**Automatic strapping machine for pallet loads**

**Who needs it and why**
- Packing halls of small and mid-sized factories. Goods leave on pallets and shift in transport.
- Today two people pass plastic strap round each load by hand. The machine must put level bands round the sides without them.

**Market**
- About 30 machines a year, middle price class.
- Repairs are done by the buyer's own fitters.

**Loads and line**
- Square or oblong loads, each side 1,000 to 1,200 mm, up to 1,000 kg, centred on the conveyor.
- Load top up to 2,000 mm above the floor.
- Existing roller conveyor: top 400 mm above the floor, 1,250 mm wide.
- Bands at any height from 650 to 1,900 mm above the floor.
- Two bands per load within 45 s, starting and ending clear of the load.

**Strap**
- Polypropylene, 9 to 15 mm wide, 0.55 to 1.2 mm thick.
- Standard coils: 406 mm core, 150 mm wide.
- Adjustable tension up to 690 N. The joint must hold it.
- One person changes the coil from floor level, without tools.

**Site**
- Height at most 3,300 mm.
- Floor plot at most 5.3 × 2.4 m with doors shut.
- Mass at most 1,200 kg, for the buyer's forklift.
- Indoors, with cardboard and strap dust.
- 380 V three-phase with neutral, 3.3 kW connected load. Compressed air at 6 bar.

**Safety**
- Doors to moving parts interlocked to ISO 14119.
- Anything that descends must stop when it touches a person or load.
- The control console and the perimeter fence are supplied separately.

The designer's answer:

**Move the strap, not the load**

The load weighs up to 1,000 kg. Lifting it at 176 mm/s takes 1,000 × 9.81 × 0.176 = 1.7 kW, half the connected load. A strapping head with its track should weigh about 215 kg, which takes 0.37 kW. So the conveyor keeps the load, and the head and a level track travel past it.

The track is 1,440 mm square on the strap's line, with 210 mm corner radii. A 1,200 mm load clears the corners by about 73 mm. The loop is 8 × 510 + 2π × 210 = 5,400 mm long.

**Two columns and a track that reaches out**

Four posts round the load would guide the track best, but two of them would stand across the conveyor on separate footings. I choose two columns on the service side, with the track cantilevered from a carriage. The columns are 100 × 200 × 6 mm S235 tube at 1,400 mm centres. Sloping braces run back to a floor frame, which also carries the strap supply.

The price is a short wheelbase. The guide rollers stand 220 mm apart in height, while the track reaches 1,817 mm beyond the columns' centre. The 52.5 mm rollers have 0.5 mm of play in their channels, so the far side can drop 0.5 / 220 × 1,817 = 4 mm. Head and track tilt together, so the strap still meets its channel.

**One shaft, two chains**

A single chain would let the 1,210 mm wide carriage rack. Two 10B-1 chains run from one 35 mm C45 cross shaft.

- Load: 215 × 9.81 = 2.1 kN.
- Drive: the 1.1 kW motor gives 7.5 Nm. Through the 40:1 worm gear at about 71% efficiency that is 213 Nm, or 4.4 kN at the 48.2 mm sprocket radius.
- Brake: holding needs 2,100 × 0.0482 / 40 = 2.5 Nm at the motor. The spring brake gives 15 Nm, so nothing depends on the worm locking itself.

Travel is 1,800 mm, with the strap between 560 and 2,360 mm above the floor. Rubber buffers end it, and final limit switches act before them.

**Bringing the head up to the load**

With the head drawn back, its front stands 190 mm from a 1,000 mm load, and the strap lies 30 mm further back. A band joined there would have about 2 × (√(500² + 220²) − 500) = 93 mm of slack. The cabinet therefore rides on two supported 25 mm shafts and moves 200 mm forward.

A servo axis would need a force limit to meet loads of different sizes. A 32 mm cylinder simply stops against the load, with 804 mm² × 0.6 MPa = 480 N.

The cabinet's floor is 185 mm below the strap. At 650 mm that leaves 65 mm above the conveyor, or 57 mm under the screw heads. Lower down the control must keep the head back. Fully forward, the head reaches 178 mm past the carriage's frame, so the control lets the lift run only while the cylinder's reed switch reports the head drawn back.

**Feeding fast, pulling hard**

One wheel doing both jobs would need 690 N × 3.1 m/s = 2.1 kW. I split the work between two 750 W servos with 100 mm knurled wheels.

- Feed, 5:1: 600 rpm gives 3.1 m/s, so the loop fills in 1.7 s.
- Tension, 7:1: 690 N × 0.05 m = 34.5 Nm, against 16 Nm continuous and 47 Nm peak. The pull is short, so it may use the peak.

A sprung lever presses a roller on each wheel with roughly 900 to 1,060 N, depending on strap thickness. At 690 N the knurl then needs a grip coefficient of 0.65 to 0.77. That is high and must be tested; if the wheel slips, it needs a stronger pinch spring or more strap wrapped round it.

**Strap in store**

A coil cannot start and stop at 3.1 m/s without overrunning, and loose strap in a bin twists. A festoon of ten strands holds 10 × 480 mm = 4.8 m ready. A third wheel adds about 1 m while the loop is fed, which covers the 5.4 m. A weighted slider keeps the strands tight. If the strap breaks, it lands on two rubber buffers whose steel feet stand on the ground.

The coil sits on a 400 mm hub that carries it while the outer flange is off. One wing nut holds the flange. A sprung dancer arm releases the reel brake when strap is drawn.

**A track that holds, then lets go**

Each straight run is a 6063-T6 extrusion with two rocking PVC gates, closed by short silicone tubes. The tightening strap pushes them open. Milled acetal corners catch the tip and send it into the next run. With three runs a machine, 90 identical lengths a year justify a die; milling each metre-long section would not pay.

**Joining the band with one camshaft**

Metal seals need a magazine and refilling. PP melts readily, so a heated blade enters between the two strap layers and a jaw then presses them together. This ties the head to PP.

Three jaws grip, press and hold within 75 mm of width. The holding jaw reaches about 1.7 kN on 1.2 mm strap, estimated from its rubber pad. At 6 bar that would take a 60 mm cylinder, against a jaw pitch of 25 mm. Cams fit. Five of them on a 25 mm shaft also fix the order of the steps. At the holding cam's steepest, 29 mm of lift per radian, even the full 1.7 kN would ask for only 49 Nm; the 400 W servo with its 25:1 gear peaks at 85 Nm.

Together the jaws push on the anvil with about 4.6 kN. Two 20 mm C45 bridges back it. Beside the central tongue, each sees 1,150 N × 65.5 mm / 1,600 mm³ = 47 MPa, against a yield of about 300 MPa. The anvil then swings down 21 mm to free the band.

Cams are case-hardened 16MnCr5, jaws and anvil hardened O1. Cheeks and deck are 6061 plate.

**Processes for thirty a year**

The frame is sawn and drilled tube with laser-cut plates, welded in jigs. Where M10 and larger screws need a thread in a frame tube, a tapped backing plate is welded inside. Covers are laser-cut and folded sheet. Large sheets have their edges brushed by hand, which costs labour. Rollers, wheels and the reel shaft are turned; cams, jaws and strap guides are milled. The cross shaft is sawn bright bar with milled key seats. Gearmotors, chains, linear guides, cylinder, enclosure and switches are bought.

**Cables, assembly and service**

A cable chain beside the right column carries power, signals and air to the carriage. A loop below the cabinet lets the right door open 80 degrees.

Assembly runs from floor frame to portal, lift drive, carriage and chains, then braces, slides and the cabinet's floor. The head is built on the bench and goes in as one unit, before the cabinet is closed round it. Track, accumulator and reel follow. For threading, a quarter-turn cam lifts each pinch roller.

**Check against the brief**

- Load sides 1,000 to 1,200 mm: met. The head reaches loads down to about 980 mm, with 10 mm of stroke to spare at 1,000; 800 mm pallets are out of reach.
- Load of 1,000 kg: met; the conveyor carries it.
- Load top 2,000 mm: met; the raised track's underside is at 2,295 mm.
- Conveyor: met; the carriage passes its side with 43 mm to spare.
- Bands from 650 to 1,900 mm: met; the strap travels from 560 to 2,360 mm, and at 650 mm the head clears the conveyor by 57 mm.
- Two bands in 45 s: to be tested. Lowering to 650 mm and raising again takes 19 s and each band about 6 s, so about 31 s.
- Strap sizes: the 16 mm channel takes the width; feeding the thinnest strap is to be tested.
- Coil size and tool-free change: met; the 406 mm core goes over the 400 mm hub, between flanges set for 150 mm; threading the new strap needs the doors' key.
- 690 N: motor torque suffices; knurl grip and joint strength to be tested.
- Height: met, 2,986 mm over the bolt heads, of 3,300 mm allowed.
- Floor plot of 5.3 × 2.4 m: met, about 4.7 × 2.1 m including the air hose.
- Mass: estimated at 900 to 980 kg with a coil; to be weighed.
- Dust: a trickle of air purges the cabinet; to be tested.
- Supply: voltage and air at 6 bar met, connected load missed. The motors' rated outputs and the heater already add up to 3.3 kW, without motor losses and the console's 24 V supply. Before release the input powers must be added up, and smaller motors chosen or the buyer asked for more power.
- Interlocked doors: all three have ISO 14119 switches; the safety circuit is to be validated.
- Stop on touch: missed in part. Safety edges cover three sides of the track, but nothing senses contact under the carriage or along the track's inner rim. The fence must keep people out there. That falls short of the need: before release the carriage's whole underside, its two arms to the track and the track's inner rim must sense touch too, with the lower buffers raised to make room. Still to be worked out are a touch surface under the carriage's open frame, sensors along the rim that clear the opening gates, and the buffers' height. At the bottom of its travel the carriage stands only 19 mm above the cross shaft's bearings, and bands at 650 mm leave at most 75 mm to raise it, as the final limit switch acts 15 mm before the buffers. The sprocket guards are in the way of higher lugs, so the buffers need posts. The lift's stopping distance must be tested against the sensors' give. The model has neither the added sensors nor the raised buffers.
- Repairs by the buyer's fitters: chains, bearings, motors and switches are catalogue parts, and two screws hold the heater blade; reaching the jaws is to be tried on the first machine.
- Middle price: not costed; parts and labour must be priced before release.

design.py (build123d, millimetres) builds the pieces and their assembly, and ends with product, the parts list, where each made piece names the folder of its shop programs. Its other words: bodies: what moves as one, the first standing still; joins: how the copies of a body hold; joints: a tree, each at 0 in the pose drawn; stops: copies that meet at the end of a range; loops: pins that close a linkage; couples: gears, screws, belts and cables; followers: pushed along until they touch; springs: their two ends; cables: drawn only; order: each copy with the way it comes from, and how far; show: about six seconds of the product at work; yearly: how many are made in a year; spec: the ratings, loads, sizes and flows of such a product; drives: what moves each axis; tools: tool points with their payload. Part 1 of 6:

FILE: design.py
"""Two-column horizontal pallet strapping machine: a chain lift carries a strapping head and a level strap track."""

import math
from collections import namedtuple
from contextlib import contextmanager

from build123d import *


# ---------------------------------------------------------------- sizes


def grid(xs, ys):
    return [(x, y) for x in xs for y in ys]


def both(size):
    return (-size, size)


SIDES, SIDE_NAMES = (-1, 1), {-1: "left", 1: "right"}
PITCH = {3: 0.5, 4: 0.7, 5: 0.8, 6: 1, 8: 1.25, 10: 1.5, 12: 1.75, 14: 2, 16: 2, 20: 2.5}
CLEAR = {3: 3.4, 4: 4.5, 5: 5.5, 6: 6.6, 8: 9, 10: 11, 12: 13.5, 16: 17.5}
CLINCH = {4: (5.4, 7.9, 2), 6: (8.7, 11, 4)}  # self-clinching nuts: hole, body, height
NUT_HOLE = CLINCH[4][0]
K5 = 0.01  # a journal's interference in its ball bearing
EDGE, LEAD_IN = 0.5, 2  # chamfers on turned pieces, and where the strap's tip enters
SHEET_EDGE = 0.3  # the break on sheets that a hand meets and that are too large to tumble
TUBE_CORNER = 1.5  # outside radius of a box tube, in walls
CAP_T, LUG_T, PLATE_T = 3, 5, 10
NEST = 0.5  # a side, between folded and coated sheets that go over each other
SLIP = 0.02  # a spigot's clearance in its reamed hole
BUSH_PLAY = 0.07  # a journal's clearance in its bronze bush before that is pressed in
DOWEL_D, DOWEL_IN = 6, 10
DIAMOND_SHANK, DIAMOND_PRESS, DIAMOND_LAND = 8, 0.01, 1.5
END_WASHER, THICK_WASHER_T = (28, 5), 4

# Floor frame; tubes are (wide, high, wall)
RAIL_X, COLUMN_X, COLUMN_Y = 710, 700, 50
RAIL, INNER_RAIL = (150, 50, 6), (120, 50, 6)
FRAME_TOP, FRAME_NEAR, FRAME_FAR = RAIL[1], -2770, 230
FRAME_OUT, FRAME_IN = RAIL_X + RAIL[0] / 2, RAIL_X - RAIL[0] / 2
END_Y = FRAME_NEAR + RAIL[0] / 2
CROSS_YS = (-1960, -1080)
PEDESTAL_X, INNER_RAIL_OFFSET = -195, 75
ANCHOR_PLATE, ANCHOR_TAB, ANCHOR_HOLE = (185, 70), (100, 65), 18  # for M16 floor anchors
TAB_OUTER_Y, TAB_INNER_Y = -1260, -130

# Portal
COLUMN, COLUMN_TOP = (100, 200, 6), 2970
COLUMN_IN, COLUMN_OUT = COLUMN_X - COLUMN[0] / 2, COLUMN_X + COLUMN[0] / 2
COLUMN_FRONT = COLUMN_Y - COLUMN[1] / 2
FOOT, FOOT_HOLES = (150, 350, 12), grid(both(45), both(145))
FOOT_TOP = FRAME_TOP + FOOT[2]
NUT_PLATE_T = 16
NUT_PLATE, FOOT_BACKING, PEDESTAL_BACKING, ARM_BACKING = (128, 360), (125, 130), (40, 270), (80, 130)  # tapped plates inside the tubes
LOW_MEMBER = (200, 80, 5)
LOW_TOP = FOOT_TOP + LOW_MEMBER[1]
BEAM_HALF, BEAM_TOP, BEAM_T, BEAM_SKIRT, BEAM_END, BEAM_GUSSET = 755, 2980, 3, 108, 180, 72
BEAM_SCREW_X, BEAM_SCREW_ZS, BEAM_TIES = 680, (2830, 2930), grid(both(605), [2888])
ARM, ARM_Z, ARM_NEAR = (100, 50, 4), 2690, -520
ARM_PLATE, ARM_HOLES = (100, 150), grid(both(28), both(53))
TOP_BAR_HALF, TOP_BAR_Y = 765, ARM_NEAR + ARM[0] / 2

# Braces
BRACE, KNEE_Z, BRACE_TOP_Y = (60, 60, 4), 980, -420
BRACE_TOP_Z = ARM_Z - ARM[1] / 2 - PLATE_T
BRACE_LEAN = math.degrees(math.atan2(BRACE_TOP_Y - END_Y, BRACE_TOP_Z - KNEE_Z))
BRACE_LENGTH = math.hypot(BRACE_TOP_Y - END_Y, BRACE_TOP_Z - KNEE_Z)
BRACE_FOOT, BRACE_FOOT_HOLES = (140, 150), grid(both(48), both(54))
BACKINGS = {"Long": 40, "Short": 22}  # tapped plates inside the tubes: half their hole spacing
BRACE_HEAD, BRACE_HEAD_ROW = (110, 200), 75
BRACE_HEAD_HOLES = grid(both(BACKINGS["Long"]), [-BRACE_HEAD_ROW]) + grid(both(BACKINGS["Short"]), [BRACE_HEAD_ROW])
CROSSBAR, CROSSBAR_Z, CROSSBAR_PLATE, CROSSBAR_BOLT = (40, 40, 3), 895, (50, 120, 8), BACKINGS["Long"]

# Lift: ISO 606 10B-1 chain, 19 teeth, 40:1 worm gear; 1400 rpm give 176 mm/s
CHAIN_PITCH, CHAIN_TEETH, CHAIN_LINKS = 15.875, 19, 340
CHAIN_SPAN = (CHAIN_LINKS - CHAIN_TEETH) / 2
CHAIN_WIDE, CHAIN_INNER, CHAIN_HIGH, CHAIN_ROLLER, CHAIN_PLAY = 19.6, 9.65, 14.7, 10.16, 0.3
CHAIN_R = CHAIN_PITCH / 2 / math.sin(math.pi / CHAIN_TEETH)
CHAIN_X, TOOTH_WIDE, TOOTH_TIP, SPROCKET_HUB = 626, 9, CHAIN_R + 3.5, 30
PILLOW_X, PILLOW_HIGH, PILLOW_BOLT, PILLOW_PAD = 530, 47.6, 63.5, (60, 175, 20)  # UCP207
PILLOW_FOOT, PILLOW_SLOT = 18, (20, 17)  # for M14
SHAFT_D, SHAFT_Z = 35, LOW_TOP + PILLOW_PAD[2] + PILLOW_HIGH
SHAFT_KEY, GEARBOX_KEY = (10, 8, 32, 5), (10, 8, 80, 5)  # DIN 6885: wide, high, long, depth in the shaft
IDLER_Z = SHAFT_Z + CHAIN_SPAN * CHAIN_PITCH
IDLER_PLATE_T, IDLER_BOLTS, IDLER_TOP = 12, (80, 80 + 2 * BACKINGS["Short"]), 164
JACK_LUG, BEAM_BRIDGE = (40, 24, 12), (80, 190, 12)
GUARD, GUARD_ZS, GUARD_SCREWS = (38, 60, 85), (146, 340), grid(both(75), [300])  # deep, half widths
GEARBOX_X, GEARBOX_FOOT, GEARBOX_CENTRES, GEARBOX_HOLES = -904, 86, 75, grid(both(70), both(60))
SHAFT_ENDS = (GEARBOX_X - 65, CHAIN_X + 14)
SPROCKET_KEY_X = CHAIN_X - 12
SHAFT_KEYWAYS = [(GEARBOX_X, GEARBOX_KEY[2]), *grid(both(SPROCKET_KEY_X), [SHAFT_KEY[2]])]  # middle, length
SHIM = (164, 150, 2)
STOOL_END, STOOL_WIDE, STOOL_T, STOOL_TOP = -992, 200, 8, SHAFT_Z - GEARBOX_FOOT - SHIM[2]
GUIDE, GUIDE_ZS = (65, 30, 6), (300, 2685)  # channel for combined bearings of 52.5
GUIDE_ROLLER_D, GUIDE_ROLLER_ZS, GUIDE_ROLLER_HOLES = 52.5, (1825, 2045), grid(both(18), both(32))
LIFT_RANGE, SHOW_DROP = (-1200, 600), 10
BUFFER, BUFFER_Y, BUFFER_LUG = (30, 30), 130, (85, 32, 20)
SENSOR_ROD_D, SENSOR_ROD_AT, SENSOR_ROD_ZS = 12, (-708, -70), (240, 2600)
SENSOR_ZS, SENSOR_REACH, SENSOR_LONG, SENSOR_GAP = (295, 1255, 1495, 1915, 2095), 25, 60, 2  # the first and the last are the final limits
ROD_STAY_ZS, ROD_STAY_SCREW, ROD_STAY_BACK = (800, 1360, 1980), 16, 12
FLAG = (67, 30, 15)  # a final limit sees it from 15 before the buffer until that is squeezed to half

# Carriage
BAR, BEARER = (40, 40, 3), (60, 40, 5)
CARRIAGE_HALF, CARRIAGE_ZS, CARRIAGE_YS, UPRIGHT_Y = 605, (1475, 2130), (-230, 380), 239
CARRIAGE_X = CARRIAGE_HALF - BAR[0] / 2
BED_Z = CARRIAGE_ZS[0] + BAR[1]
TOP_BUFFER_Z = CARRIAGE_ZS[1] + LIFT_RANGE[1] + BUFFER[1]
SIDE_PLATE_T, SIDE_PLATE_ZS = 8, (1775, CARRIAGE_ZS[1] - BAR[1])
CHAIN_ANCHOR_Z = SHAFT_Z + 109 * CHAIN_PITCH
CHAIN_ANCHOR_HOLES = grid([-25], both(25))  # from the near strand
ANCHOR_T, ANCHOR_LINKS, ANCHOR_EYE, CHAIN_PIN = 12, 3, 8, 5.08  # the anchor takes the place of three links
ANCHOR_PINS = grid([0], both(ANCHOR_LINKS * CHAIN_PITCH / 2))
SLIDE_X, SLIDE_YS, SLIDE_D, SLIDE_AXIS, SLIDE_HIGH = 375, (-150, 400), 25, 33, 60  # SBR25
SLIDE_HOLES, SLIDE_BLOCK_YS, SLIDE_BLOCK_HOLES = grid(both(17.5), (-120, 100, 320)), (-55, 155), grid(both(20), both(20))
APPROACH, CYLINDER_Z, CYLINDER_LONG, ROD_BLOCK_Y = 200, BED_Z + 30, 325, 145
ROD_BLOCK, ROD_BLOCK_SCREW = (60, 25, 45), 20
CYLINDER_EYE, CLEVIS_GAP, CLEVIS_T = 16, 16.6, 8
VALVE_X, VALVE_SCREW = 200, 18

# Cable chain and conduit
DRAG_HIGH, DRAG_WIDE, DRAG_PITCH, DRAG_WALL, DRAG_PIN, DRAG_EYE, DRAG_FOOT, DRAG_SCREW = 35, 60, 45, 3, 9, 22, 6, 14
DRAG_LINKS, DRAG_STRAIGHT, DRAG_BENT = 37, 12, 7  # links in all, links that hang from the fixed end, pins in the bend
DRAG_TURN, DRAG_PLAY = 180 / DRAG_BENT, 2.5
DRAG_X = CARRIAGE_HALF + DRAG_FOOT + DRAG_HIGH / 2 + DRAG_PITCH / math.tan(math.radians(DRAG_TURN / 2))
DRAG_Y, DRAG_Z = -120, 1585  # the fixed end's pin
DRAG_END_Z = DRAG_Z + (DRAG_LINKS - 2 * DRAG_STRAIGHT - DRAG_BENT + 1) * DRAG_PITCH
DRAG_BRACKET_X = DRAG_X - DRAG_HIGH / 2 - DRAG_FOOT
CABLE_WINDOW, CARRIAGE_SADDLE = ((-185, -75), (1955, 2075)), (-170, 1870)
CONDUIT_D, CONDUIT_Z, SADDLE_XS, SADDLE_SCREW, SADDLE_T = 28, 92, (-430, 62, 555), 30, 2
RISER_SADDLE_ZS = (800, 1400)
GLAND_HOLE, PANEL_HOLE = 32.5, 22.5  # M32 glands; IEC 60947-5-1 buttons and quarter-turn locks

# Cabinet
SHEET_T, FLOOR_T, FLOOR_FLANGE = 2, 5, 45
CABINET_HALF, CABINET_YS, CABINET_ZS = 495, (-100, 352), (BED_Z + SLIDE_HIGH, 2140)
FLOOR_SCREWS = grid((-50, 120, 290), [CABINET_ZS[0] + 32])
PANEL_HALF = CABINET_HALF + NEST + SHEET_T
PANEL_Y, PANEL_FLANGE, PANEL_SCREW_Y, PANEL_SCREW_IN = 356, 30, 337, 55
PANEL_ZS = {"lower": (CABINET_ZS[0], 1733), "upper": (1787, CABINET_ZS[1])}
Doorway = namedtuple("Doorway", "side xs zs hinge_zs lock switch_x swing")  # side: of its hinges
DOORWAYS = {
    "left": Doorway(-1, (-447, -110), (1625, 2099), (1680, 2030), (-155, 1862), -375, 128),
    "right": Doorway(1, (-65, 447), (1625, 2099), (1680, 2030), (-25, 1862), 375, 80),
    "store": Doorway(-1, (-400, 400), (110, 850), (200, 760), (355, 480), 300, 154.9),  # in the accumulator's left wall
}
DOOR_GAP, DOOR_FLANGE = 2.5, 16
DOOR_SWITCH, DOOR_SWITCH_HOLES = (54, 18, 34), grid(both(20), [-25])  # from the opening's lower edge
HINGE_IN, HINGE_STAND, HINGE_SCREW = 1, 6, (16, 26)
DOOR_STOP, DOOR_STOP_LAP, TONGUE_T = (65, 120, 10), 10, 3
LOCK_GRIP = SHEET_T + DOOR_STOP[2] + 0.5
INLET_AT, INLET, INLET_HOLES, INLET_SLOT = (-393, 1858), (98, 96, 4), grid(both(40), both(39)), (22, 56)
PURGE_AT, LOAD_SENSOR_AT = (158, 1650), (100, 2030)
BOX_AT, BOX, BOX_T, BOX_LID_FLANGE = (175, 1942), (230, 285, 150), 1.5, 15
BOX_FRONT, BOX_RIM, BOX_SEAL = BOX[2] - BOX_LID_FLANGE - 1, 13, BOX[2] - 6
BOX_HOLES, BOX_GLAND_XS, BOX_GLAND_DEEP = grid(both(90), both(115)), (-55, 40), 60
DOOR_GLAND_AT, ELBOW_R, ELBOW_LONG = (BOX_AT[0] + BOX_GLAND_XS[0], 1660), 40, 65
LID_PIN, LID_KNUCKLE, LID_HINGE_YS, LID_SWING = (-BOX[0] / 2 - 4.5, BOX_FRONT - 4), (8, 14), both(95), 196
BUTTON_AT, LATCH_AT, LATCH_SCREW = (-17, 56), (63, 8), 32
LATCH_GRIP = BOX[2] - BOX_FRONT + SHEET_T
CABINET_EARTH_AT, BOX_EARTH_AT = (150, -60), (55, 70)
LOOM_D, LOOM_BEND, LOOM_Y, LOOM_HINGE_X, LOOM_FORK_X = 18, 56, -52, 425, 260  # the head's leads in one sleeve
CLIP_SCREW, FLOOR_CLIP_X = 20, 300
DOOR_CLIP_AT = (BOX_AT[0] + BOX_HOLES[-1][0], BOX_AT[1] + BOX_HOLES[-1][1] - CLIP_SCREW)  # under a nut of the junction box
DIN_LONG, DIN_SCREW, BOX_DIN_Y = 200, 90, -25  # EN 60715 rail, 35 x 7.5
MODULES = {  # wide, high, deep, ways of a tier, tiers
    "Terminal row": (56, 100, 74, 10, 3),
    "Power terminals": (80, 56, 46, 10, 1),
    "Io module": (60, 90, 62, 8, 1),
    "Heater relay": (24, 84, 76, 2, 1),
    "Circuit breaker": (18, 85, 70, 1, 1),
}
TIER = 14

# Head, in its own frame: the origin is the middle of the anvil's face
ANVIL_Y, STRAP_Z = 350, 1760
CHANNEL, STRAP_PLATE_T = 16, 12  # takes strap 9 to 15 wide
STRAP_PLATE_TOP = CHANNEL / 2 + STRAP_PLATE_T
POST_D, POST_LONG, POST_THREAD, DECK_T = 25, 74, 18, 12
DECK_TOP = -STRAP_PLATE_TOP - POST_LONG
DECK_HALF, DECK_YS = 484, (-372, -10)
DECK_POSTS = grid(both(240), (-340, -90))
SPACER_POSTS, NOSE_POST, EXIT_POSTS = [(-468, -262), (-295, -155), (-468, -100)], (-150, -38), [(150, -35), (450, -35)]
PILOT_POSTS, PILOT_D, PILOT_LONG = [SPACER_POSTS[0], NOSE_POST, *EXIT_POSTS], 13, 4  # their spigots line the strap plates up with the sealer
NOSE_X, NOSE_Y, SHOULDER_X, SHOULDER_Y, PLATE_END, PLATE_SIDE, PLATE_NECK = 39, -23, 121, -50, 505, 488, -25
FEED_PLATE_BACK, FEED_PLATE_IN = -285, -280
RETURN_WALL, FEED_LINE, STRAP_GAP = -2.7, -7.7, 3
LIP_LONG, LIP_T, LIP_GAP, LIP_OPEN = 465, 2, 0.4, 55
LIP_X = PLATE_END - LIP_LONG / 2
LIP_LEAF, LIP_KNUCKLE, LIP_HINGE_XS = (40, 14, 1.2), 5, both(90)
LIP_AXIS, LIP_HINGE_HOLES = (LIP_T / 2, STRAP_PLATE_TOP + LIP_KNUCKLE / 2), grid(both(12), [-8])

# Wheel stations: the origin is the middle of the wheel, the drive stands on +z
WHEEL_D, WHEEL_WIDE, WHEEL_HUB, ROLLER_D = 100, 15, (40, 15), 40
ROLLER_FLANGE, ROLLER_TRACK = (50, 3), 17
STRAP_X = -405
FEED_AT, TENSION_AT = (STRAP_X + WHEEL_D / 2, -85), (STRAP_X + WHEEL_D / 2, -225)
PINCH_GAP = 0.3  # set by a screw: the roller never touches the knurl
PINCH_X = -(WHEEL_D + ROLLER_D) / 2 - PINCH_GAP
PINCH_PIVOT_Y, PINCH_SPRING_Y, PINCH_WIDE, PINCH_T, PINCH_Z, PINCH_PIVOT_BORE = -40, 50, 24, 12, 27, 10.5
PINCH_FOOT, PINCH_JOURNAL, PINCH_BUSH = (34, 5), (16, 22.2), (22, 20)  # diameter, length
PIN_D, PINCH_LIFT = 18, 2.25  # opens for strap 0.55 to 1.2 thick, and further to thread it
PINCH_OPEN = math.degrees(PINCH_LIFT / -PINCH_PIVOT_Y)
RELEASE_AT, RELEASE_CAM, RELEASE_FLAT, RELEASE_PLAY, RELEASE_TURN = (-43, 68), (28, 49.6), 8, 0.3, 90
STOP_SCREW, STOP_HEAD = 4, 7
RELEASE_STOP = tuple(middle - RELEASE_FLAT - STOP_HEAD / 2 for middle in RELEASE_AT)  # the cam's flat meets this screw's head at both ends of its turn
HANDLE_D, HANDLE_ROOT, HANDLE_REACH, HANDLE_Z, HANDLE_ANGLE = 10, 10, 85, 42, 175
SPRING_BLOCK, SPRING_BLOCK_SCREW, SPRING_SEAT, PINCH_SPRING_LONG = (20, 50, 30), 18, 11, 37
DRIVE_PILOT, DRIVE_SHAFT, DRIVE_SHAFT_LONG, DRIVE_FLANGE_T = 80, 20, 40, 10  # size 90 planetary flange, PCD 100
DRIVE_SHOULDER, DRIVE_THREAD = 4, 16  # the shaft's shoulder before the flange; its DIN 332 M6 centre hole
DRIVE_HOLES = grid(both(50 * math.sqrt(0.5)), both(50 * math.sqrt(0.5)))
DRIVE_KEY, CAM_KEY, DRIVE_KEY_AT = (6, 6, 22, 3.5), (8, 7, 140, 4), 27  # DIN 6885
SPRINGS = {  # wire, outside, active coils, free length, fitted length
    "Pinch spring": (3.5, 22, 5, 45, PINCH_SPRING_LONG),
    "Prefeed spring": (2.5, 22, 7, 50, PINCH_SPRING_LONG),  # light: the wheel slips on the strap of a tangled coil
    "Lever spring": (1.8, 18, 8, 50, 31),
    "Clamp spring": (1, 8, 26, 62, 46.5),
    "Brake spring": (3, 26, 8, 74, 52),
}
SPRING_BLOCK_X = PINCH_X - PINCH_WIDE / 2 - PINCH_SPRING_LONG + SPRING_SEAT - SPRING_BLOCK[0] / 2
OUTER_GUIDE_HOLES, INNER_GUIDE_HOLES = [(-440, -35), (-300, -14), (-150, -9.5)], [(-270, -48), (-70, -17)]
NIP_GUIDE_AT, NIP_GUIDE_HOLES = (STRAP_X - 0.5, (FEED_AT[1] + TENSION_AT[1]) / 2), grid([8.5], both(20))
TIP_SENSOR_AT, TIP_SENSOR_LONG = (-465, RETURN_WALL - 0.5, -1), 25  # from here the feed brakes, and counts the tip on to the anvil's land
BRACKET_T, BRACKET_HIGH, BRACKET_WIDE, BRACKET_FOOT, BRACKET_SCREW = 5, 40, 30, 37, 25
TWIST_POST = (STRAP_X + PINCH_Z + BRACKET_SCREW, -352)

# Sealer
CAM_Y, PIVOT_Y, PIVOT_D, CAMSHAFT_D = -150, -260, 16, 25
CAM_BORE, CAM_KEY_X = CAMSHAFT_D + 0.03, 12.5
CHEEK_IN, CHEEK_T, CHEEK_BACK, CHEEK_TOP, CHEEK_SCREW_YS, CHEEK_DOWEL_Y = 95, 15, -285, 49, (-255, -55), -95
FLOAT, WAVE_WASHER = 1, (40, 46.5, 0.4, 1.2)  # room behind the right bearing; its washer's bore, outside, gauge and height
CAM_BASE, CAM_T, FOLLOWER_D = 30, 10, 19
FOLLOWER_R = CAM_BASE + FOLLOWER_D / 2
CAMS = {  # place on the shaft, side of its follower, dwells as (from, to, lift) in degrees of the shaft
    "Heater": (-50, 90, ((86, 170, 0), (204, 412, 9))),
    "Entry": (-25, 0, ((27, 264, 3.1), (284, 367, 0))),
    "Press": (0, 0, ((124, 164, 10.9), (176, 204, 9), (220, 252, 12), (290, 448, 0))),  # cut and melt, let the blade out, press
    "Holding": (25, 0, ((75, 257, 9.9), (292, 400, 0))),
    "Anvil": (75, -90, ((315, 323, 9), (354, 644, 0))),
}
CAM_SPACERS = {"Long spacer": 40, "Short spacer": 15}
JAW_FACES = {"Entry": -3.2, "Press": -12.5, "Holding": -13}  # drawn back, each stands behind the wall that the fed tip leaves
JAW_WIDE, JAW_HIGH, JAW_BACK, JAW_PLAY, PAD_T, TAPPET_BACK = 24.9, 29.9, -54, 0.1, 16, -118
JAW_PITCH = JAW_WIDE + JAW_PLAY / 4  # the three jaws share one play, which is the cutter's widest gap
PAD, PAD_SQUEEZE = (22, 27), {"Entry": 2.2, "Press": 0.4, "Holding": 2.2}  # the pads' preload, about 520 N a millimetre
TOOTH_PITCH, TOOTH_DEEP, JAW_TEETH = 2.5, 1.1, 11
STRAP_SLOT, PRESS_NOSE, PRESS_RELIEF = (22, 6), (12, 20), 5
STRAP_SLOT_Y = FEED_LINE + (STRAP_GAP - STRAP_SLOT[1]) / 2
CUTTER, CUTTER_SCREW, CUTTER_BEVEL = (27, 20, 4), 17, 60
FORK, TAPPET_PIN_Y, TAPPET_SEAT_Y, TAPPET_SEAT_D = (12.2, 19), -80, -92, 11
BLOCK_YS, BLOCK_BOTTOM, BLOCK_SCREWS, BLOCK_DOWELS = (-104, -24), -30, grid((-88, -42), [-7]), [(-74, -19), (-56, 5)]
POCKET, POCKET_YS = (10, 8.5), (-92, -30)
COVER_HOLES = grid(both(46), (-92, -36))
LEVER_T, LEVER_SWING, ANVIL_ARM_X, HEATER_ARM_X = 10, 4.7, 82, -66
LEVER_BUSH, LEVER_SPIGOT = (22, 23, 28, 2.8), 10  # body and its length, flange and its thickness; the shaft's ends in the cheeks
LEVER_JOURNALS = [CHEEK_IN - outer + LEVER_BUSH[1] + 0.2 for outer in (-HEATER_ARM_X, ANVIL_ARM_X + LEVER_T)]
LEVER_FOOT = DECK_TOP + SPRINGS["Lever spring"][4]
ANVIL_SPRING_Y, HEATER_SPRING_Y, PEG = -170, -340, 6
ANVIL_BAR, ANVIL_BAR_SCREWS = (40, 30), grid((-29, -11), [LEVER_FOOT + 15])
ANVIL_HALF, ANVIL_T, ANVIL_TOP, ANVIL_LAND, ANVIL_LAND_X, ANVIL_LEAD = 38, 8, 12, 3, 13.5, 1
BRIDGE_Y, BRIDGE_HALF, BRIDGE_T, BRIDGE_EDGE, BRIDGE_SCREW_Z, HORN_Z = ANVIL_T + 0.2, 120, 20, 9, 37, 25
ANVIL_HOLES = grid((-24, 0, 24), [LEVER_FOOT + 18])
BLADE_Y, BLADE_T, BLADE_HALF, BLADE_TIP, BLADE_SCREW, BLADE_BEVEL = -2.5, 0.8, 11, -10, 12, 25
SUPPORT, SUPPORT_Z, SUPPORT_END = 20, 50, 24
STANDOFF, INSULATOR_D, DISC_SPRING_T = 3.5, 10, 1.5
CABLE_LUG = (14, 2.5, 30, 10)  # its palm's width and thickness, its length from the hole, its barrel
SUPPORT_Y = BLADE_Y - CABLE_LUG[1] - STANDOFF
SUPPORT_SCREW_YS = (SUPPORT_Y - 15, SUPPORT_Y - 6)
CAM_DRIVE_X, CAM_BRACKET_T, CAM_BRACKET_SCREW, COUPLING = 192, 12, 35, (50, 56)
COUPLING_X, COUPLING_HUB, CAMSHAFT_STEP, CAMSHAFT_KEY_X = 116, 20, 108, 123
CAMSHAFT_ENDS = (-107, COUPLING_X + COUPLING_HUB)
CAM_PILOT, INDEX_SENSOR_Y = DRIVE_PILOT + 0.1, CAM_Y - 35
DRIVER_PLACES, DRIVER_SCREW = grid((300, 360, 420), [-285]), 76
TRANSFORMER_AT, TRANSFORMER_SCREW, HEAD_EARTH_AT = (165, -310), 42, (70, -345)
LIMITER_AT, LIMITER_SCREW, LIMITER_HIGH = (15, -328), 34, 50

# Track, for a load 1200 square; its section is drawn outward from the strap's line
TRACK_HALF, TRACK_R, TRACK_DEEP = 720, 210, 39
TRACK_Y = ANVIL_Y - 2 + TRACK_HALF
RUN_HALF = TRACK_HALF - TRACK_R
RUN_SCREWS = (-420, 0, 420)
GATE_PIVOT, GATE_BEAD, GATE_OPEN, GATE_PLAY, GATE_END_PLAY = (20, 11), 4, 20, 0.3, 1.2
GATE_STEM, GATE_WALL, GATE_TAIL, GATE_LEDGE = 5, 1.5, 32, (4, 2)
GATE_TUBE, GATE_TUBE_AT = (11, 8, 55), 28  # outside, bore, length
SAFETY_EDGE, EDGE_LONG, EDGE_FOOT, EDGE_SCREWS = (25, 45), 1500, (36, 2), grid([12.5], (-540, -180, 180, 540))
RING = (40, 40, 2)
RING_HALF = TRACK_HALF + TRACK_DEEP + RING[0] / 2
CORNER_RS, GUSSET_T = (TRACK_R - 10, TRACK_R + 35), 5
CORNER_WALL, CORNER_LIP = (5, 0.5), 20  # the wall's distance from the strap's line at mouth and exit; the covers' flared ends
CORNER_HOLES = [((TRACK_R + 20) * math.cos(math.radians(a)), (TRACK_R + 20) * math.sin(math.radians(a))) for a in (10, 45, 80)]
MAST_ZS, MAST_SCREW_ZS = (1670, 2125), (1695, 1830, 2050)
STAY_D, STAY_LUG = 12, 30
STAY_FROM = Vector(CARRIAGE_X, UPRIGHT_Y + BAR[0] / 2 + PLATE_T, 2100)
STAY_TO = Vector(RING_HALF, 1000, STRAP_Z + RING[1] / 2 + STAY_LUG / 2)

# Accumulator
STORE_XS, STORE_YS, STORE_TOP = (-580, -100), (-1960, -1000), 1000
STORE_AT = (sum(STORE_XS) / 2, sum(STORE_YS) / 2)
STORE_WIDE, STORE_LONG = STORE_XS[1] - STORE_XS[0], STORE_YS[1] - STORE_YS[0]
STORE_RETURN, STORE_FLOOR_T, STORE_SKIRT = 90, 4, 135
STORE_BOLTS = grid((-530, -160), (-1920, -1060))
STORE_PANEL_SCREWS = grid(both(STORE_LONG / 2 - STORE_RETURN + 12), (100, 460, 820))
STORE_LID_SCREWS = grid(both(STORE_LONG / 2 - 45), [STORE_TOP - 40])
STORE_ROLLERS = ((-1, 1, 130), (1, 1, 790), (1, -1, 830))  # wall, inside or outside it, height
CONNECTOR_AT, CONNECTOR_SCREW = (STORE_YS[0] + 33, 140), 48
STORE_GLANDS = grid((-160, -230), [110])
STORE_FLOOR = FRAME_TOP + STORE_FLOOR_T
STORE_EARTH_AT, PORTAL_EARTH_X = (-130, -1600), -440

# Festoon in the accumulator: places are (y, z), depths count to the right from the strap's plane
PARTITION, PARTITION_DEEP = (780, 900, 40), 87
PARTITION_X, PARTITION_AT = STRAP_X + PARTITION_DEEP, (STORE_AT[1], STORE_FLOOR + PARTITION[1] / 2)
PARTITION_FEET, PARTITION_FOOT_IN = (-300, 0, 300), 24
PARTITION_STAYS = grid((-1620, -1125), [929])
PULLEY_D, PULLEY_FLANGE_D, STRANDS, STRAND_GAP = 70, 82, 10, 71
SLIDER, SLIDER_Y, SLIDER_STROKE, SLIDER_FULL = (610, 130, 20), -1382, 600, 120  # the prefeed stops at full: 4.8 m of strap to give, and room for 1.2 m that comes back
SLIDER_BUFFER, SLIDER_BUFFER_STUD, SLIDER_BUFFER_Y = (50, 50), (10, 28), 200  # catch the slider when the strap runs out or breaks
SLIDER_LOW = STORE_FLOOR + SLIDER_BUFFER[1]
SLIDER_PINS = grid([2 * STRAND_GAP * pulley for pulley in range(-2, 3)], [26])
SLIDER_BUFFERS, SLIDER_NOTCH, SLIDER_BLOCK_Z = both(2 * STRAND_GAP), (36, 25), 89
FLOOR_BUFFERS = [(STRAP_X + PINCH_Z + SLIDER[2] / 2, SLIDER_Y + y) for y in both(SLIDER_BUFFER_Y)]
PULLEY_BAR_Z = SLIDER_LOW + SLIDER_STROKE + SLIDER[1] - SLIDER_NOTCH[1] + BUFFER[1] + BEARER[1] / 2
BAR_PINS = [STRAND_GAP * place for place in (-3, -1, 1, 3)]
STORE_RAIL, STORE_BLOCK, STORE_GUIDE_HIGH, STORE_RAIL_Z = (20, 720, 17.5), (44, 77.5, 25.4), 30, 476  # HGR20
STORE_RAIL_HOLES, STORE_BLOCK_HOLES = grid([0], range(-330, 331, 60)), grid(both(16), both(18))
LEVEL_SENSORS = grid([SLIDER_Y + STRAND_GAP], (SLIDER_LOW + SLIDER_FULL, SLIDER_LOW + SLIDER_STROKE + SLIDER[1] - 20))  # full, empty
PREFEED_AT, PREFEED_PLATE, PREFEED_WINDOW = (-1752, 834), ((-135, 50), (-76, 88)), ((-46, 63), both(46))
PREFEED_POSTS = [(-105, -50), (25, -62), (25, 70)]
STORE_DIN_PLACES = grid([-1560], (280, 520))  # signals, power

# Dispenser
REEL_X, REEL_Y, REEL_Z = -390, -2365, 610
COIL = (540, 406, 150)  # outside, standard core, width
REEL_D, REEL_T, REEL_DISH, REEL_RIM = 600, 2, 25, 12
REEL_MANDREL = [(0, 0), (184, 0), (COIL[1] / 2 - 2, REEL_DISH), (REEL_D / 2 - 12, REEL_DISH), (REEL_D / 2 - 2, REEL_DISH + REEL_RIM)]
REEL_SHAFT_D, REEL_BORE, REEL_HOLES = 20, 20.5, grid(both(28), both(28))
DRUM, DRUM_TRACK = (110, 53), (180, 20)  # its hub and whole length; where the shoe rubs
REEL_HUB = (400, 120)  # carries the coil while the outer flange is off
DRUM_X = REEL_X + COIL[2] / 2 - REEL_DISH + REEL_T
PEDESTAL_WEB_X, PEDESTAL_WIDE, PEDESTAL_T, PEDESTAL_FLANGES, PEDESTAL_ZS = -240, 110, 5, (90, 42), (330, REEL_Z + 5)
PEDESTAL_FOOT, PEDESTAL_HOLES = (190, 280), grid(both(INNER_RAIL_OFFSET), both(118))
HOUSING_D, HOUSING_LONG, HOUSING_X = 55, 70, -280
DANCER_AT, DANCER_BOSS, DANCER_D, DANCER_X = (REEL_Y - 20, 490), (30, 59.5), 14, -272
DANCER_ROOT, DANCER_ARM, DANCER_BAR, DANCER_BEND, DANCER_HANG, DANCER_SWING = 11, 255, 220, 28, 14, 16
BRAKE_T, BRAKE_TAIL, LINING_T, LINING_ARC = 12, 50, 6, (225, 28)
BRAKE_X = PEDESTAL_WEB_X - DANCER_BOSS[1] + 1.5
STOP_PIN, STOP_PIN_ARM = (12, 45), 90

BEARINGS = {"6004": (20, 42, 12), "6005": (25, 47, 12), "6200": (10, 30, 9)}
SEATS = {name: (outside - 0.02, wide) for name, (_, outside, wide) in BEARINGS.items()}  # N7

WHITE, ORANGE, GREY, BLACK = "#d6dcd9 paint", "#e08a10 paint", "#b8b8bc paint", "#222224 paint"
ZINC, BLACKENED, ALUMINIUM = "zinc steel", "blackened steel", "aluminium"
S235, DC01, C45, O1, AL6061, POM = "mild steel S235", "steel DC01", "steel C45", "tool steel O1", "aluminium 6061-T6", "acetal (POM)"

# ---------------------------------------------------------------- features

RIGHT, FAR, UP = Vector(1, 0, 0), Vector(0, 1, 0), Vector(0, 0, 1)
LEFT, NEAR, DOWN = -RIGHT, -FAR, -UP
ORIGIN = [(0, 0, 0)]
ACROSS = {"X": Plane.YZ, "Y": Plane((0, 0, 0), LEFT, FAR), "Z": Plane.XY}
CUT = Mode.SUBTRACT
PIECES = {}


def piece(entry):
    def enter(function):
        folder = function.__name__.removeprefix("make_")
        PIECES[folder.replace("_", " ").capitalize()] = entry if "bought" in entry else {"folder": folder, **entry}
        return function

    return enter


def made(material, finish, **more):
    return piece({"material": material, "finish": finish, **more})


def bought(name, finish, grams, **more):
    return piece({"bought": name, "finish": finish, "grams": grams, **more})


def thread(start, way, d, length, male=False, pitch=None):
    return {"male": male, "d": d, "pitch": pitch or PITCH[d], "from": list(Vector(start)), "to": list(Vector(start) + way * length)}


def facing(point, way, x=None):
    """A place whose z points that way."""
    return Plane(origin=Vector(point), x_dir=x, z_dir=way).location


def shifted(points, by):
    return [(x + by[0], y + by[1]) for x, y in points]


def at_z(points, z):
    return [(x, y, z) for x, y in points]


def polar(radius, angle):
    return (radius * math.cos(math.radians(angle)), radius * math.sin(math.radians(angle)))


def block(xs, ys, zs, mode=Mode.ADD):
    with Locations((sum(xs) / 2, sum(ys) / 2, sum(zs) / 2)):
        Box(abs(xs[1] - xs[0]), abs(ys[1] - ys[0]), abs(zs[1] - zs[0]), mode=mode)


def boss(points, way, d, length, mode=Mode.ADD):
    with Locations(*[facing(point, way) for point in points]):
        Cylinder(d / 2, length, align=(Align.CENTER, Align.CENTER, Align.MIN), mode=mode)


def drill(points, way, d, depth):
    boss(points, way, d, depth, CUT)


def blind(points, way, d, depth):
    """Holes that end in the drill's point."""
    drill(points, way, d, depth)
    with Locations(*[facing(Vector(point) + way * depth, way) for point in points]):
        Cone(d / 2, 0, 0.3 * d, align=(Align.CENTER, Align.CENTER, Align.MIN), mode=CUT)


def tap(points, way, d, depth):
    """Blind threads: the core hole goes three pitches deeper."""
    drill(points, way, d, depth)
    blind(points, way, d - PITCH[d], depth + 3 * PITCH[d])


def sunk_holes(points, way, d, size):
    """Across a square tube: the screw's head passes the first wall and bears on the second."""
    drill(points, way, CLEAR[d], size[0])
    drill(points, way, 2 * d, size[2])


def countersink(points, way, d, depth):
    """Holes for ISO 10642 screws."""
    with Locations(*[facing(point, -way) for point in points]):
        CounterSinkHole(CLEAR[d] / 2, 1.12 * d + 0.1, depth, 90)


def holes(points, d):
    with Locations(*points):
        Circle(d / 2, mode=CUT)


def outline(*points, mode=Mode.ADD):
    turning = sum(a[0] * b[1] - a[1] * b[0] for a, b in zip(points, points[1:] + points[:1]))
    Polygon(*(points if turning > 0 else points[::-1]), align=None, mode=mode)


def panel(xs, ys, corner=0, mode=Mode.ADD):
    with Locations((sum(xs) / 2, sum(ys) / 2)):
        size = abs(xs[1] - xs[0]), abs(ys[1] - ys[0])
        RectangleRounded(*size, corner, mode=mode) if corner else Rectangle(*size, mode=mode)


def tube(size, axis, start, end):
    wide, high, wall = size
    with BuildSketch(ACROSS[axis].offset(start)) as section:
        RectangleRounded(wide, high, TUBE_CORNER * wall)
        RectangleRounded(wide - 2 * wall, high - 2 * wall, (TUBE_CORNER - 1) * wall, mode=CUT)
    extrude(section.sketch, end - start)


def mitre(point, outward):
    split(bisect_by=Plane(origin=point, z_dir=outward), keep=Keep.BOTTOM)


def strip(points, thick, radius):
    """The section of a folded sheet: one face runs through the points, the metal lies to its left."""
    points = [Vector(point) for point in points]
    ways = [(b - a).normalized() for a, b in zip(points, points[1:])]
    lefts = [UP.cross(way) for way in ways]
    others = [p + (a + b) * (thick / (1 + a.dot(b))) for p, a, b in zip(points, lefts[:1] + lefts, lefts + lefts[-1:])]
    with BuildSketch() as section:
        outline(*[(p.X, p.Y) for p in points + others[::-1]])
        for point, other, before, after in zip(points[1:], others[1:], ways, ways[1:]):
            outer, inner = (point, other) if before.cross(after).Z > 0 else (other, point)
            fillet(section.vertices().sort_by_distance(inner)[0], radius)
            fillet(section.vertices().sort_by_distance(outer)[0], radius + thick)
    return section.sketch


def fold(plane, points, thick, start, end):
    """A sheet folded along parallel lines, with an inside radius of one thickness (one and a half from 6)."""
    extrude(plane.offset(start) * strip(points, thick, thick * (1.5 if thick >= 6 else 1)), end - start, dir=plane.z_dir)


def tray(long, wide, deep, thick):
    """A sheet on z = 0 with four flanges folded up."""
    for plane, span, run in ((Plane.XZ, long / 2, wide / 2), (Plane.YZ, wide / 2, long / 2)):
        fold(plane, [(-span, deep), (-span, 0), (span, 0), (span, deep)], thick, *both(run - 2.5 * thick))


def break_edges(part, thick, size):
    """Along a sheet's outline and openings, on both faces; round holes stay square for their screws and clinch nuts. Size 0 leaves the sheet as cut."""
    if size:
        narrow = lambda face: 2 * face.area < thick * sum(edge.length for edge in face.edges())
        cut = set(part.faces().filter_by(narrow).edges())
        chamfer([edge for face in part.faces() if not narrow(face) for edge in face.edges() if edge in cut and not edge.is_closed], size)


def turn(outside, inside=(), start=0):
    """A round piece along z from steps of (diameter, length), its edges broken."""

    def stairs(steps):
        z, points = start, []
        for d, length in steps:
            points += [(d / 2, z), (d / 2, z + length)]
            z += length
        return points

    rim = stairs(outside) + stairs(inside or [(0, sum(length for _, length in outside))])[::-1]
    rim, points = [Vector(point) for point in rim], []
    for before, corner, after in zip(rim[-1:] + rim, rim, rim[1:] + rim[:1]):
        back, on = before - corner, after - corner
        broken = corner.X > 0 and on.cross(back).Z > 0 and min(back.length, on.length) > 3 * EDGE
        points += [corner + back.normalized() * EDGE, corner + on.normalized() * EDGE] if broken else [corner]
    with BuildSketch(Plane.XZ) as section:
        outline(*[(p.X, p.Y) for p in points])
    revolve(section.sketch, Axis.Z)


def key_seat(key, shaft, middle, length=None):
    """A DIN 6885 seat on the +x side of a shaft along z."""
    with BuildSketch(Plane((shaft / 2 - key[3], 0, middle), UP, RIGHT)) as seat:
        SlotOverall(length or key[2], key[0])
    extrude(seat.sketch, key[1], mode=CUT)


def keyway_top(key, shaft):
    return shaft / 2 - key[3] + key[1] + 0.3


def keyway(key, shaft, zs):
    block((0, keyway_top(key, shaft)), both(key[0] / 2), zs, CUT)


def hexagon(flats, start, end, mode=Mode.ADD):
    with BuildSketch(Plane.XY.offset(start)) as section:
        RegularPolygon(flats / 2, 6, major_radius=False)
    extrude(section.sketch, end - start, mode=mode)


def plain_tube(size, axis, start, end):
    with BuildPart() as part:
        tube(size, axis, start, end)
    return part.part


def plain_plate(long, wide, thick, points=(), d=0, corner=4, edge=0):
    with BuildPart() as part:
        with BuildSketch():
            panel(both(long / 2), both(wide / 2), corner)
            if points:
                holes(points, d)
        extrude(amount=thick)
        break_edges(part, thick, edge)
    return part.part


def plain_round(outside, inside=(), start=0):
    with BuildPart() as part:
        turn(outside, inside, start)
    return part.part


def cap_for(size):
    return plain_plate(size[0], size[1], CAP_T, corner=TUBE_CORNER * size[2])


# ---------------------------------------------------------------- floor frame


@made(S235, WHITE)
def make_side_rail():
    with BuildPart() as part:
        tube(RAIL, "Y", FRAME_NEAR + RAIL[0] - COLUMN_Y, FRAME_FAR - COLUMN_Y)
        drill(at_z(FOOT_HOLES, RAIL[1] / 2), DOWN, CLEAR[16], RAIL[2])
    return part.part


@made(S235, WHITE)
def make_end_member():
    with BuildPart() as part:
        tube(RAIL, "X", *both(FRAME_OUT - CAP_T))
        for x in both(RAIL_X):
            drill(at_z(shifted(BRACE_FOOT_HOLES, (x, 0)), RAIL[1] / 2), DOWN, CLEAR[12], RAIL[2])
    return part.part


def cross_member(y):
    with BuildPart() as part:
        tube(RAIL, "X", *both(FRAME_IN))
        drill([(bx, by - y, RAIL[1] / 2) for bx, by in STORE_BOLTS if abs(by - y) < RAIL[0] / 2], DOWN, 6, RAIL[2])
    return part.part


@made(S235, WHITE)
def make_near_member():
    return cross_member(CROSS_YS[0])


@made(S235, WHITE)
def make_far_member():
    return cross_member(CROSS_YS[1])


@made(S235, WHITE)
def make_inner_rail():
    with BuildPart() as part:
        tube(INNER_RAIL, "Y", FRAME_NEAR + RAIL[0] - REEL_Y, CROSS_YS[0] - RAIL[0] / 2 - REEL_Y)
        drill([(0, y, INNER_RAIL[1] / 2) for x, y in PEDESTAL_HOLES if x > 0], DOWN, CLEAR[12], INNER_RAIL[2])
    return part.part


@made(S235, WHITE)
def make_rail_cap():
    return cap_for(RAIL)


@made(S235, WHITE)
def make_nut_plate():
    return plain_plate(*NUT_PLATE, NUT_PLATE_T, FOOT_HOLES, 16)


@made(S235, WHITE)
def make_foot_backing():
    return plain_plate(*FOOT_BACKING, NUT_PLATE_T, BRACE_FOOT_HOLES, 12)


@made(S235, WHITE)
def make_pedestal_backing():
    return plain_plate(*PEDESTAL_BACKING, NUT_PLATE_T, [(0, y) for x, y in PEDESTAL_HOLES if x > 0], 12)


@made(S235, WHITE)
def make_arm_backing():
    return plain_plate(*ARM_BACKING, PLATE_T, ARM_HOLES, 10)


@made(S235, WHITE)
def make_anchor_plate():
    return plain_plate(*ANCHOR_PLATE, PLATE_T, [(0, 0)], ANCHOR_HOLE)


@made(S235, WHITE)
def make_anchor_tab():
    return plain_plate(*ANCHOR_TAB, PLATE_T, [(0, 0)], ANCHOR_HOLE)


@made(S235, WHITE)
def make_motor_stool():
    half = STOOL_WIDE / 2
    with BuildPart() as part:
        fold(Plane.YZ, [(half, 0), (half, STOOL_TOP), (-half, STOOL_TOP), (-half, 0)], STOOL_T, STOOL_END - GEARBOX_X, -FRAME_OUT - GEARBOX_X)
        drill(at_z(GEARBOX_HOLES, STOOL_TOP), DOWN, CLEAR[10], STOOL_T)
    return part.part


@made(DC01, ZINC)
def make_gearbox_shim():
    return plain_plate(*SHIM, GEARBOX_HOLES, CLEAR[10])  # its gauge is picked to line the gearbox up with the shaft


# ---------------------------------------------------------------- portal


def column(side):
    x, y, wall = COLUMN[0] / 2, COLUMN[1] / 2, COLUMN[2]
    with BuildPart() as part:
        tube(COLUMN, "Z", FOOT_TOP, COLUMN_TOP)
        drill([(hx, -y, ARM_Z + hz) for hx, hz in ARM_HOLES], FAR, CLEAR[10], wall)
        drill([(-side * x, 0, IDLER_Z + z) for z in IDLER_BOLTS], RIGHT * side, CLEAR[10], wall)
        drill([(-side * x, hy, z) for hy, z in GUARD_SCREWS], RIGHT * side, 6, wall)
        for face in SIDES:
            drill([(side * (BEAM_SCREW_X - COLUMN_X), face * y, z) for z in BEAM_SCREW_ZS], NEAR * face, 6, wall)
        if side < 0:
            drill([(-x, 0, SHAFT_Z)], RIGHT, SHAFT_D + 5, COLUMN[0])
            drill([(SENSOR_ROD_AT[0] + ROD_STAY_SCREW + COLUMN_X, -y, z) for z in ROD_STAY_ZS], FAR, 5, wall)
        else:
            drill([(x, -SADDLE_SCREW, z) for z in RISER_SADDLE_ZS], LEFT, 5, wall)
    return part.part


@made(S235, WHITE)
def make_left_column():
    return column(-1)


@made(S235, WHITE)
def make_right_column():
    return column(1)


@made(S235, WHITE)
def make_column_foot(edge=SHEET_EDGE):
    return plain_plate(*FOOT, FOOT_HOLES, CLEAR[16], edge=edge)


@made(S235, WHITE)
def make_low_member():
    with BuildPart() as part:
        tube(LOW_MEMBER, "X", *both(COLUMN_IN))
        z = CONDUIT_Z + SADDLE_SCREW - LOW_TOP + LOW_MEMBER[1] / 2
        drill([(x, -LOW_MEMBER[0] / 2, z) for x in SADDLE_XS], FAR, 5, LOW_MEMBER[2])
        drill([(PORTAL_EARTH_X, -PILLOW_BOLT, LOW_MEMBER[1] / 2)], DOWN, 5, LOW_MEMBER[2])
    return part.part


@made(S235, WHITE)
def make_pillow_pad():
    return plain_plate(*PILLOW_PAD, grid([0], both(PILLOW_BOLT)), 14)


@made("structural steel S355", "#3a3c3c paint")
def make_guide_channel():
    wide, high, wall = GUIDE
    with BuildPart() as part:
        with BuildSketch():
            panel(both(wide / 2), (0, high))
            panel(both(wide / 2 - wall), (wall, high), mode=CUT)
        extrude(amount=GUIDE_ZS[1] - GUIDE_ZS[0])
    return part.part


@made(S235, WHITE)
def make_buffer_lug():
    return plain_plate(*BUFFER_LUG, [(CARRIAGE_X - COLUMN_IN + BUFFER_LUG[0] / 2, 0)], 8, corner=0)


@made(S235, "#3a3c3c paint")
def make_buffer_post():
    with BuildPart() as part:
        boss(ORIGIN, UP, 25, BEAM_TOP - BEAM_T - BEAM_BRIDGE[2] - TOP_BUFFER_Z)
        tap(ORIGIN, UP, 8, 20)
    return part.part


@made(S235, WHITE)
def make_top_beam(edge=SHEET_EDGE):
    half = COLUMN[1] / 2 + BEAM_T
    with BuildPart() as part:
        fold(Plane.YZ, [(half, -BEAM_SKIRT), (half, 0), (-half, 0), (-half, -BEAM_SKIRT)], BEAM_T, *both(BEAM_HALF))
        drill([(x, -half, z - BEAM_TOP) for x, z in grid(both(BEAM_SCREW_X), BEAM_SCREW_ZS[1:]) + BEAM_TIES], FAR, CLEAR[6], 2 * half)
        drill(grid(both(CHAIN_X), [0]), DOWN, CLEAR[10], BEAM_T)
        break_edges(part, BEAM_T, edge)
    return part.part


@made(S235, WHITE)
def make_beam_bridge():
    return plain_plate(*BEAM_BRIDGE, [(CHAIN_X - CARRIAGE_HALF, 0)], CLEAR[10])  # carries the top buffer and the chain's jack screw


@made(S235, "#3a3c3c paint")
def make_beam_tie():
    with BuildPart() as part:
        boss([DOWN * COLUMN[1] / 2], UP, 12, COLUMN[1])  # holds the beam's skirts apart
        for end in SIDES:
            tap([(0, 0, end * COLUMN[1] / 2)], DOWN * end, 6, 12)
    return part.part


@made(S235, WHITE)
def make_beam_gusset():
    outer, inner = BEAM_HALF - COLUMN_X, -COLUMN[0] / 2
    with BuildPart() as part:
        with BuildSketch(Plane.XZ):
            outline((outer, -BEAM_SKIRT), (outer, -BEAM_END), (inner, -BEAM_END), (inner - BEAM_GUSSET, -BEAM_SKIRT))
            holes([(BEAM_SCREW_X - COLUMN_X, BEAM_SCREW_ZS[0] - BEAM_TOP)], CLEAR[6])
        extrude(amount=BEAM_T / 2, both=True)
    return part.part


def top_arm(side):
    with BuildPart() as part:
        tube(ARM, "Y", ARM_NEAR + ARM[0] - BRACE_TOP_Y, COLUMN_FRONT - PLATE_T - BRACE_TOP_Y)
        drill([(side * (RAIL_X - COLUMN_X) + x, y, -ARM[1] / 2) for x, y in BRACE_HEAD_HOLES if y > 0], UP, CLEAR[10], ARM[2])
    return part.part


@made(S235, WHITE)
def make_left_arm():
    return top_arm(-1)


@made(S235, WHITE)
def make_right_arm():
    return top_arm(1)


@made(S235, WHITE)
def make_top_bar():
    with BuildPart() as part:
        tube(ARM, "X", *both(TOP_BAR_HALF))
        for middle in both(RAIL_X):
            drill([(middle + x, BRACE_TOP_Y - TOP_BAR_Y + y, -ARM[1] / 2) for x, y in BRACE_HEAD_HOLES if y < 0], UP, CLEAR[10], ARM[2])
    return part.part


@made(S235, WHITE)
def make_top_bar_cap():
    return cap_for(ARM)

@made(S235, WHITE)
def make_arm_plate():
    return plain_plate(*ARM_PLATE, PLATE_T, ARM_HOLES, CLEAR[10])


@made(S235, WHITE)
def make_chain_bracket():
    reach, back = DRAG_BRACKET_X - COLUMN_OUT + 30, COLUMN_FRONT - DRAG_Y
    with BuildPart() as part:
        fold(Plane.XY, [(0, -DRAG_WIDE / 2), (0, back), (-reach, back)], LUG_T, -45, 15)
        drill([(0, y, 0) for y in both(DRAG_SCREW)], LEFT, 5, LUG_T)
    return part.part


@made(S235, WHITE)
def make_rod_lug():
    with BuildPart() as part:
        with BuildSketch():
            panel(both(18), (-14, COLUMN_FRONT - SENSOR_ROD_AT[1]))
            fillet(vertices().group_by(Axis.Y)[0], 8)
            holes([(0, 0)], CLEAR[6])
        extrude(amount=PLATE_T)
    return part.part


@made("stainless steel 304", "stainless steel")
def make_sensor_rod():
    length = SENSOR_ROD_ZS[1] - SENSOR_ROD_ZS[0]
    with BuildPart() as part:
        boss(ORIGIN, UP, SENSOR_ROD_D, length)
        tap(ORIGIN, UP, 6, 14)
        tap([(0, 0, length)], DOWN, 6, 14)
    return part.part


@made(AL6061, ALUMINIUM)
def make_rod_stay():
    reach = COLUMN_FRONT - SENSOR_ROD_AT[1]
    with BuildPart() as part:
        block((-12, ROD_STAY_SCREW + 8), (-ROD_STAY_BACK, reach), both(6))
        drill([(0, 0, -6)], UP, SENSOR_ROD_D + 0.2, 12)
        drill([(ROD_STAY_SCREW, reach, 0)], NEAR, CLEAR[5], reach + ROD_STAY_BACK)
    return part.part


@made(AL6061, ALUMINIUM)
def make_sensor_clamp():
    with BuildPart() as part:
        block(both(15), (-SENSOR_REACH - 13, 14), both(10))
        drill([(0, 0, -10)], UP, SENSOR_ROD_D + 0.2, 20)
        drill([(-15, -SENSOR_REACH, 0)], RIGHT, 12, 30)
        drill([(-15, 0, 0)], RIGHT, 6, 15)
    return part.part


# ---------------------------------------------------------------- braces


def brace_post(side):
    with BuildPart() as part:
        tube(BRACE, "Z", FRAME_TOP + PLATE_T, KNEE_Z + BRACE[1])
        mitre((0, 0, KNEE_Z), UP.rotate(Axis.X, -BRACE_LEAN / 2))
        drill([(-side * BRACE[0] / 2, 0, CROSSBAR_Z + z) for z in both(CROSSBAR_BOLT)], RIGHT * side, CLEAR[10], BRACE[2])
    return part.part


@made(S235, ORANGE)
def make_left_post():
    return brace_post(-1)


@made(S235, ORANGE)
def make_right_post():
    return brace_post(1)


@made(S235, ORANGE)
def make_brace_slope():
    with BuildPart() as part:
        tube(BRACE, "Z", -BRACE[1], BRACE_LENGTH + BRACE[1])
        mitre((0, 0, 0), DOWN.rotate(Axis.X, BRACE_LEAN / 2))
        mitre((0, 0, BRACE_LENGTH), UP.rotate(Axis.X, BRACE_LEAN))
    return part.part


@made(S235, ORANGE)
def make_brace_foot():
    return plain_plate(*BRACE_FOOT, PLATE_T, BRACE_FOOT_HOLES, CLEAR[12])


@made(S235, ORANGE)
def make_brace_head():
    return plain_plate(*BRACE_HEAD, PLATE_T, BRACE_HEAD_HOLES, CLEAR[10])


def backing(name):
    return plain_plate(2 * BACKINGS[name] + 21, 30, PLATE_T, grid(both(BACKINGS[name]), [0]), 10)


@made(S235, WHITE)
def make_long_backing():
    return backing("Long")


@made(S235, WHITE)
def make_short_backing():
    return backing("Short")


@made(S235, ORANGE)
def make_crossbar():
    return plain_tube(CROSSBAR, "X", *both(RAIL_X - BRACE[0] / 2 - CROSSBAR_PLATE[2]))


@made(S235, ORANGE)
def make_crossbar_plate():
    return plain_plate(*CROSSBAR_PLATE, grid([0], both(CROSSBAR_BOLT)), CLEAR[10])


# ---------------------------------------------------------------- lift

LIFT_DRIVE = "worm gear motor size 75, 40:1, 35 hollow shaft, 380 V 1.1 kW 1400 rpm, with 15 Nm spring brake and encoder"
PILLOW_BLOCK = "pillow block ball bearing UCP207"
IDLER = "idler sprocket 10B-1, 19 teeth, on a sealed ball bearing, bore 12"
GUIDE_ROLLER = "combined bearing 52.5, radial roller and adjustable axial roller, on flange plate"


@bought(LIFT_DRIVE, "#a9adb0 paint", 24000)
def make_lift_gearmotor():
    worm = lambda y: [(0, y, GEARBOX_CENTRES)]
    with BuildPart() as part:
        with BuildSketch(Plane.YZ):
            panel(both(80), (-GEARBOX_FOOT, 119), 18)
        extrude(amount=45, both=True)
        block(both(82), both(75), (-GEARBOX_FOOT, 12 - GEARBOX_FOOT))
        boss([(-56, 0, 0)], RIGHT, 130, 112)
        boss(worm(90), NEAR, 76, 190)
        boss(worm(-100), NEAR, 120, 24)
        with BuildSketch(Plane(worm(-124)[0], RIGHT, NEAR)):
            Circle(66)
            with PolarLocations(70, 24):
                Rectangle(14, 3)
        extrude(amount=160)
        boss(worm(-284), NEAR, 156, 128)
        fillet(part.edges().sort_by(Axis.Y)[0], 18)
        with BuildSketch(Plane(worm(-412)[0], RIGHT, FAR)):
            with PolarLocations(38, 16):
                SlotOverall(34, 6)
        extrude(amount=6, mode=CUT)
        block(both(45), (-250, -155), (GEARBOX_CENTRES + 55, GEARBOX_CENTRES + 125))
        boss([(0, -320, GEARBOX_CENTRES + 70)], UP, 10, 85)  # brake release lever
        boss([(-70, -320, GEARBOX_CENTRES + 158)], RIGHT, 18, 85)
        drill([(-56, 0, 0)], RIGHT, 50.1, 112)
        drill(at_z(GEARBOX_HOLES, -GEARBOX_FOOT), UP, CLEAR[10], 12)
    return part.part


@bought(LIFT_DRIVE, "steel", 950)
def make_lift_output():
    with BuildPart() as part:
        turn([(56, 3.9), (50, 112.2), (56, 3.9)], [(SHAFT_D, 120)], -60)
        keyway(SHAFT_KEY, SHAFT_D, both(60))
    return part.part


@made(C45, "steel")
def make_cross_shaft():
    with BuildPart() as part:
        boss([(0, 0, SHAFT_ENDS[0])], UP, SHAFT_D, SHAFT_ENDS[1] - SHAFT_ENDS[0])  # bright bar h9
        chamfer(part.edges().filter_by(GeomType.CIRCLE), EDGE)
        for middle, length in SHAFT_KEYWAYS:
            key_seat(SHAFT_KEY, SHAFT_D, middle, length)
    return part.part


def parallel_key(key, shaft):
    with BuildPart() as part:
        with BuildSketch(Plane((shaft / 2 - key[3], 0, 0), UP, RIGHT)):
            SlotOverall(key[2], key[0])
        extrude(amount=key[1])
    return part.part


@bought("parallel key DIN 6885 A 10x8x32", "steel", 19)
def make_shaft_key():
    return parallel_key(SHAFT_KEY, SHAFT_D)


@bought("parallel key DIN 6885 A 10x8x80", "steel", 49)
def make_gearbox_key():
    return parallel_key(GEARBOX_KEY, SHAFT_D)


@bought(PILLOW_BLOCK, "#3d4a48 paint", 1100)
def make_pillow_housing():
    with BuildPart() as part:
        block(both(24), both(83.5), (-PILLOW_HIGH, PILLOW_FOOT - PILLOW_HIGH))
        block(both(13), both(42), (-PILLOW_HIGH, 0))
        boss([(-15, 0, 0)], RIGHT, 92, 30)
        drill([(-24, 0, 0)], RIGHT, 48.1, 48)
        with BuildSketch(Plane.XY.offset(-PILLOW_HIGH)), Locations(*grid([0], both(PILLOW_BOLT))):
            SlotOverall(*PILLOW_SLOT, rotation=90)
        extrude(amount=PILLOW_FOOT, mode=CUT)
    return part.part


@bought(PILLOW_BLOCK, "steel", 450, threads=[thread((26, 0, 20.5), LEFT, 8, 8.5)])
def make_pillow_insert():
    with BuildPart() as part:
        turn([(52, 2.4), (48, 30.2), (52, 10.4)], [(SHAFT_D, 43)], -17.5)
        drill([(26, 0, 20.5)], LEFT, 8, 12)
    return part.part


def sprocket_teeth():
    seat = CHAIN_ROLLER / 2 + 0.1
    with BuildSketch() as disc:
        Circle(TOOTH_TIP)
        with PolarLocations(CHAIN_R, CHAIN_TEETH):
            Circle(seat, mode=CUT)
            outline(polar(seat, 115), polar(seat, -115), (6, -8.5), (6, 8.5), mode=CUT)
    extrude(disc.sketch, TOOTH_WIDE / 2, both=True)
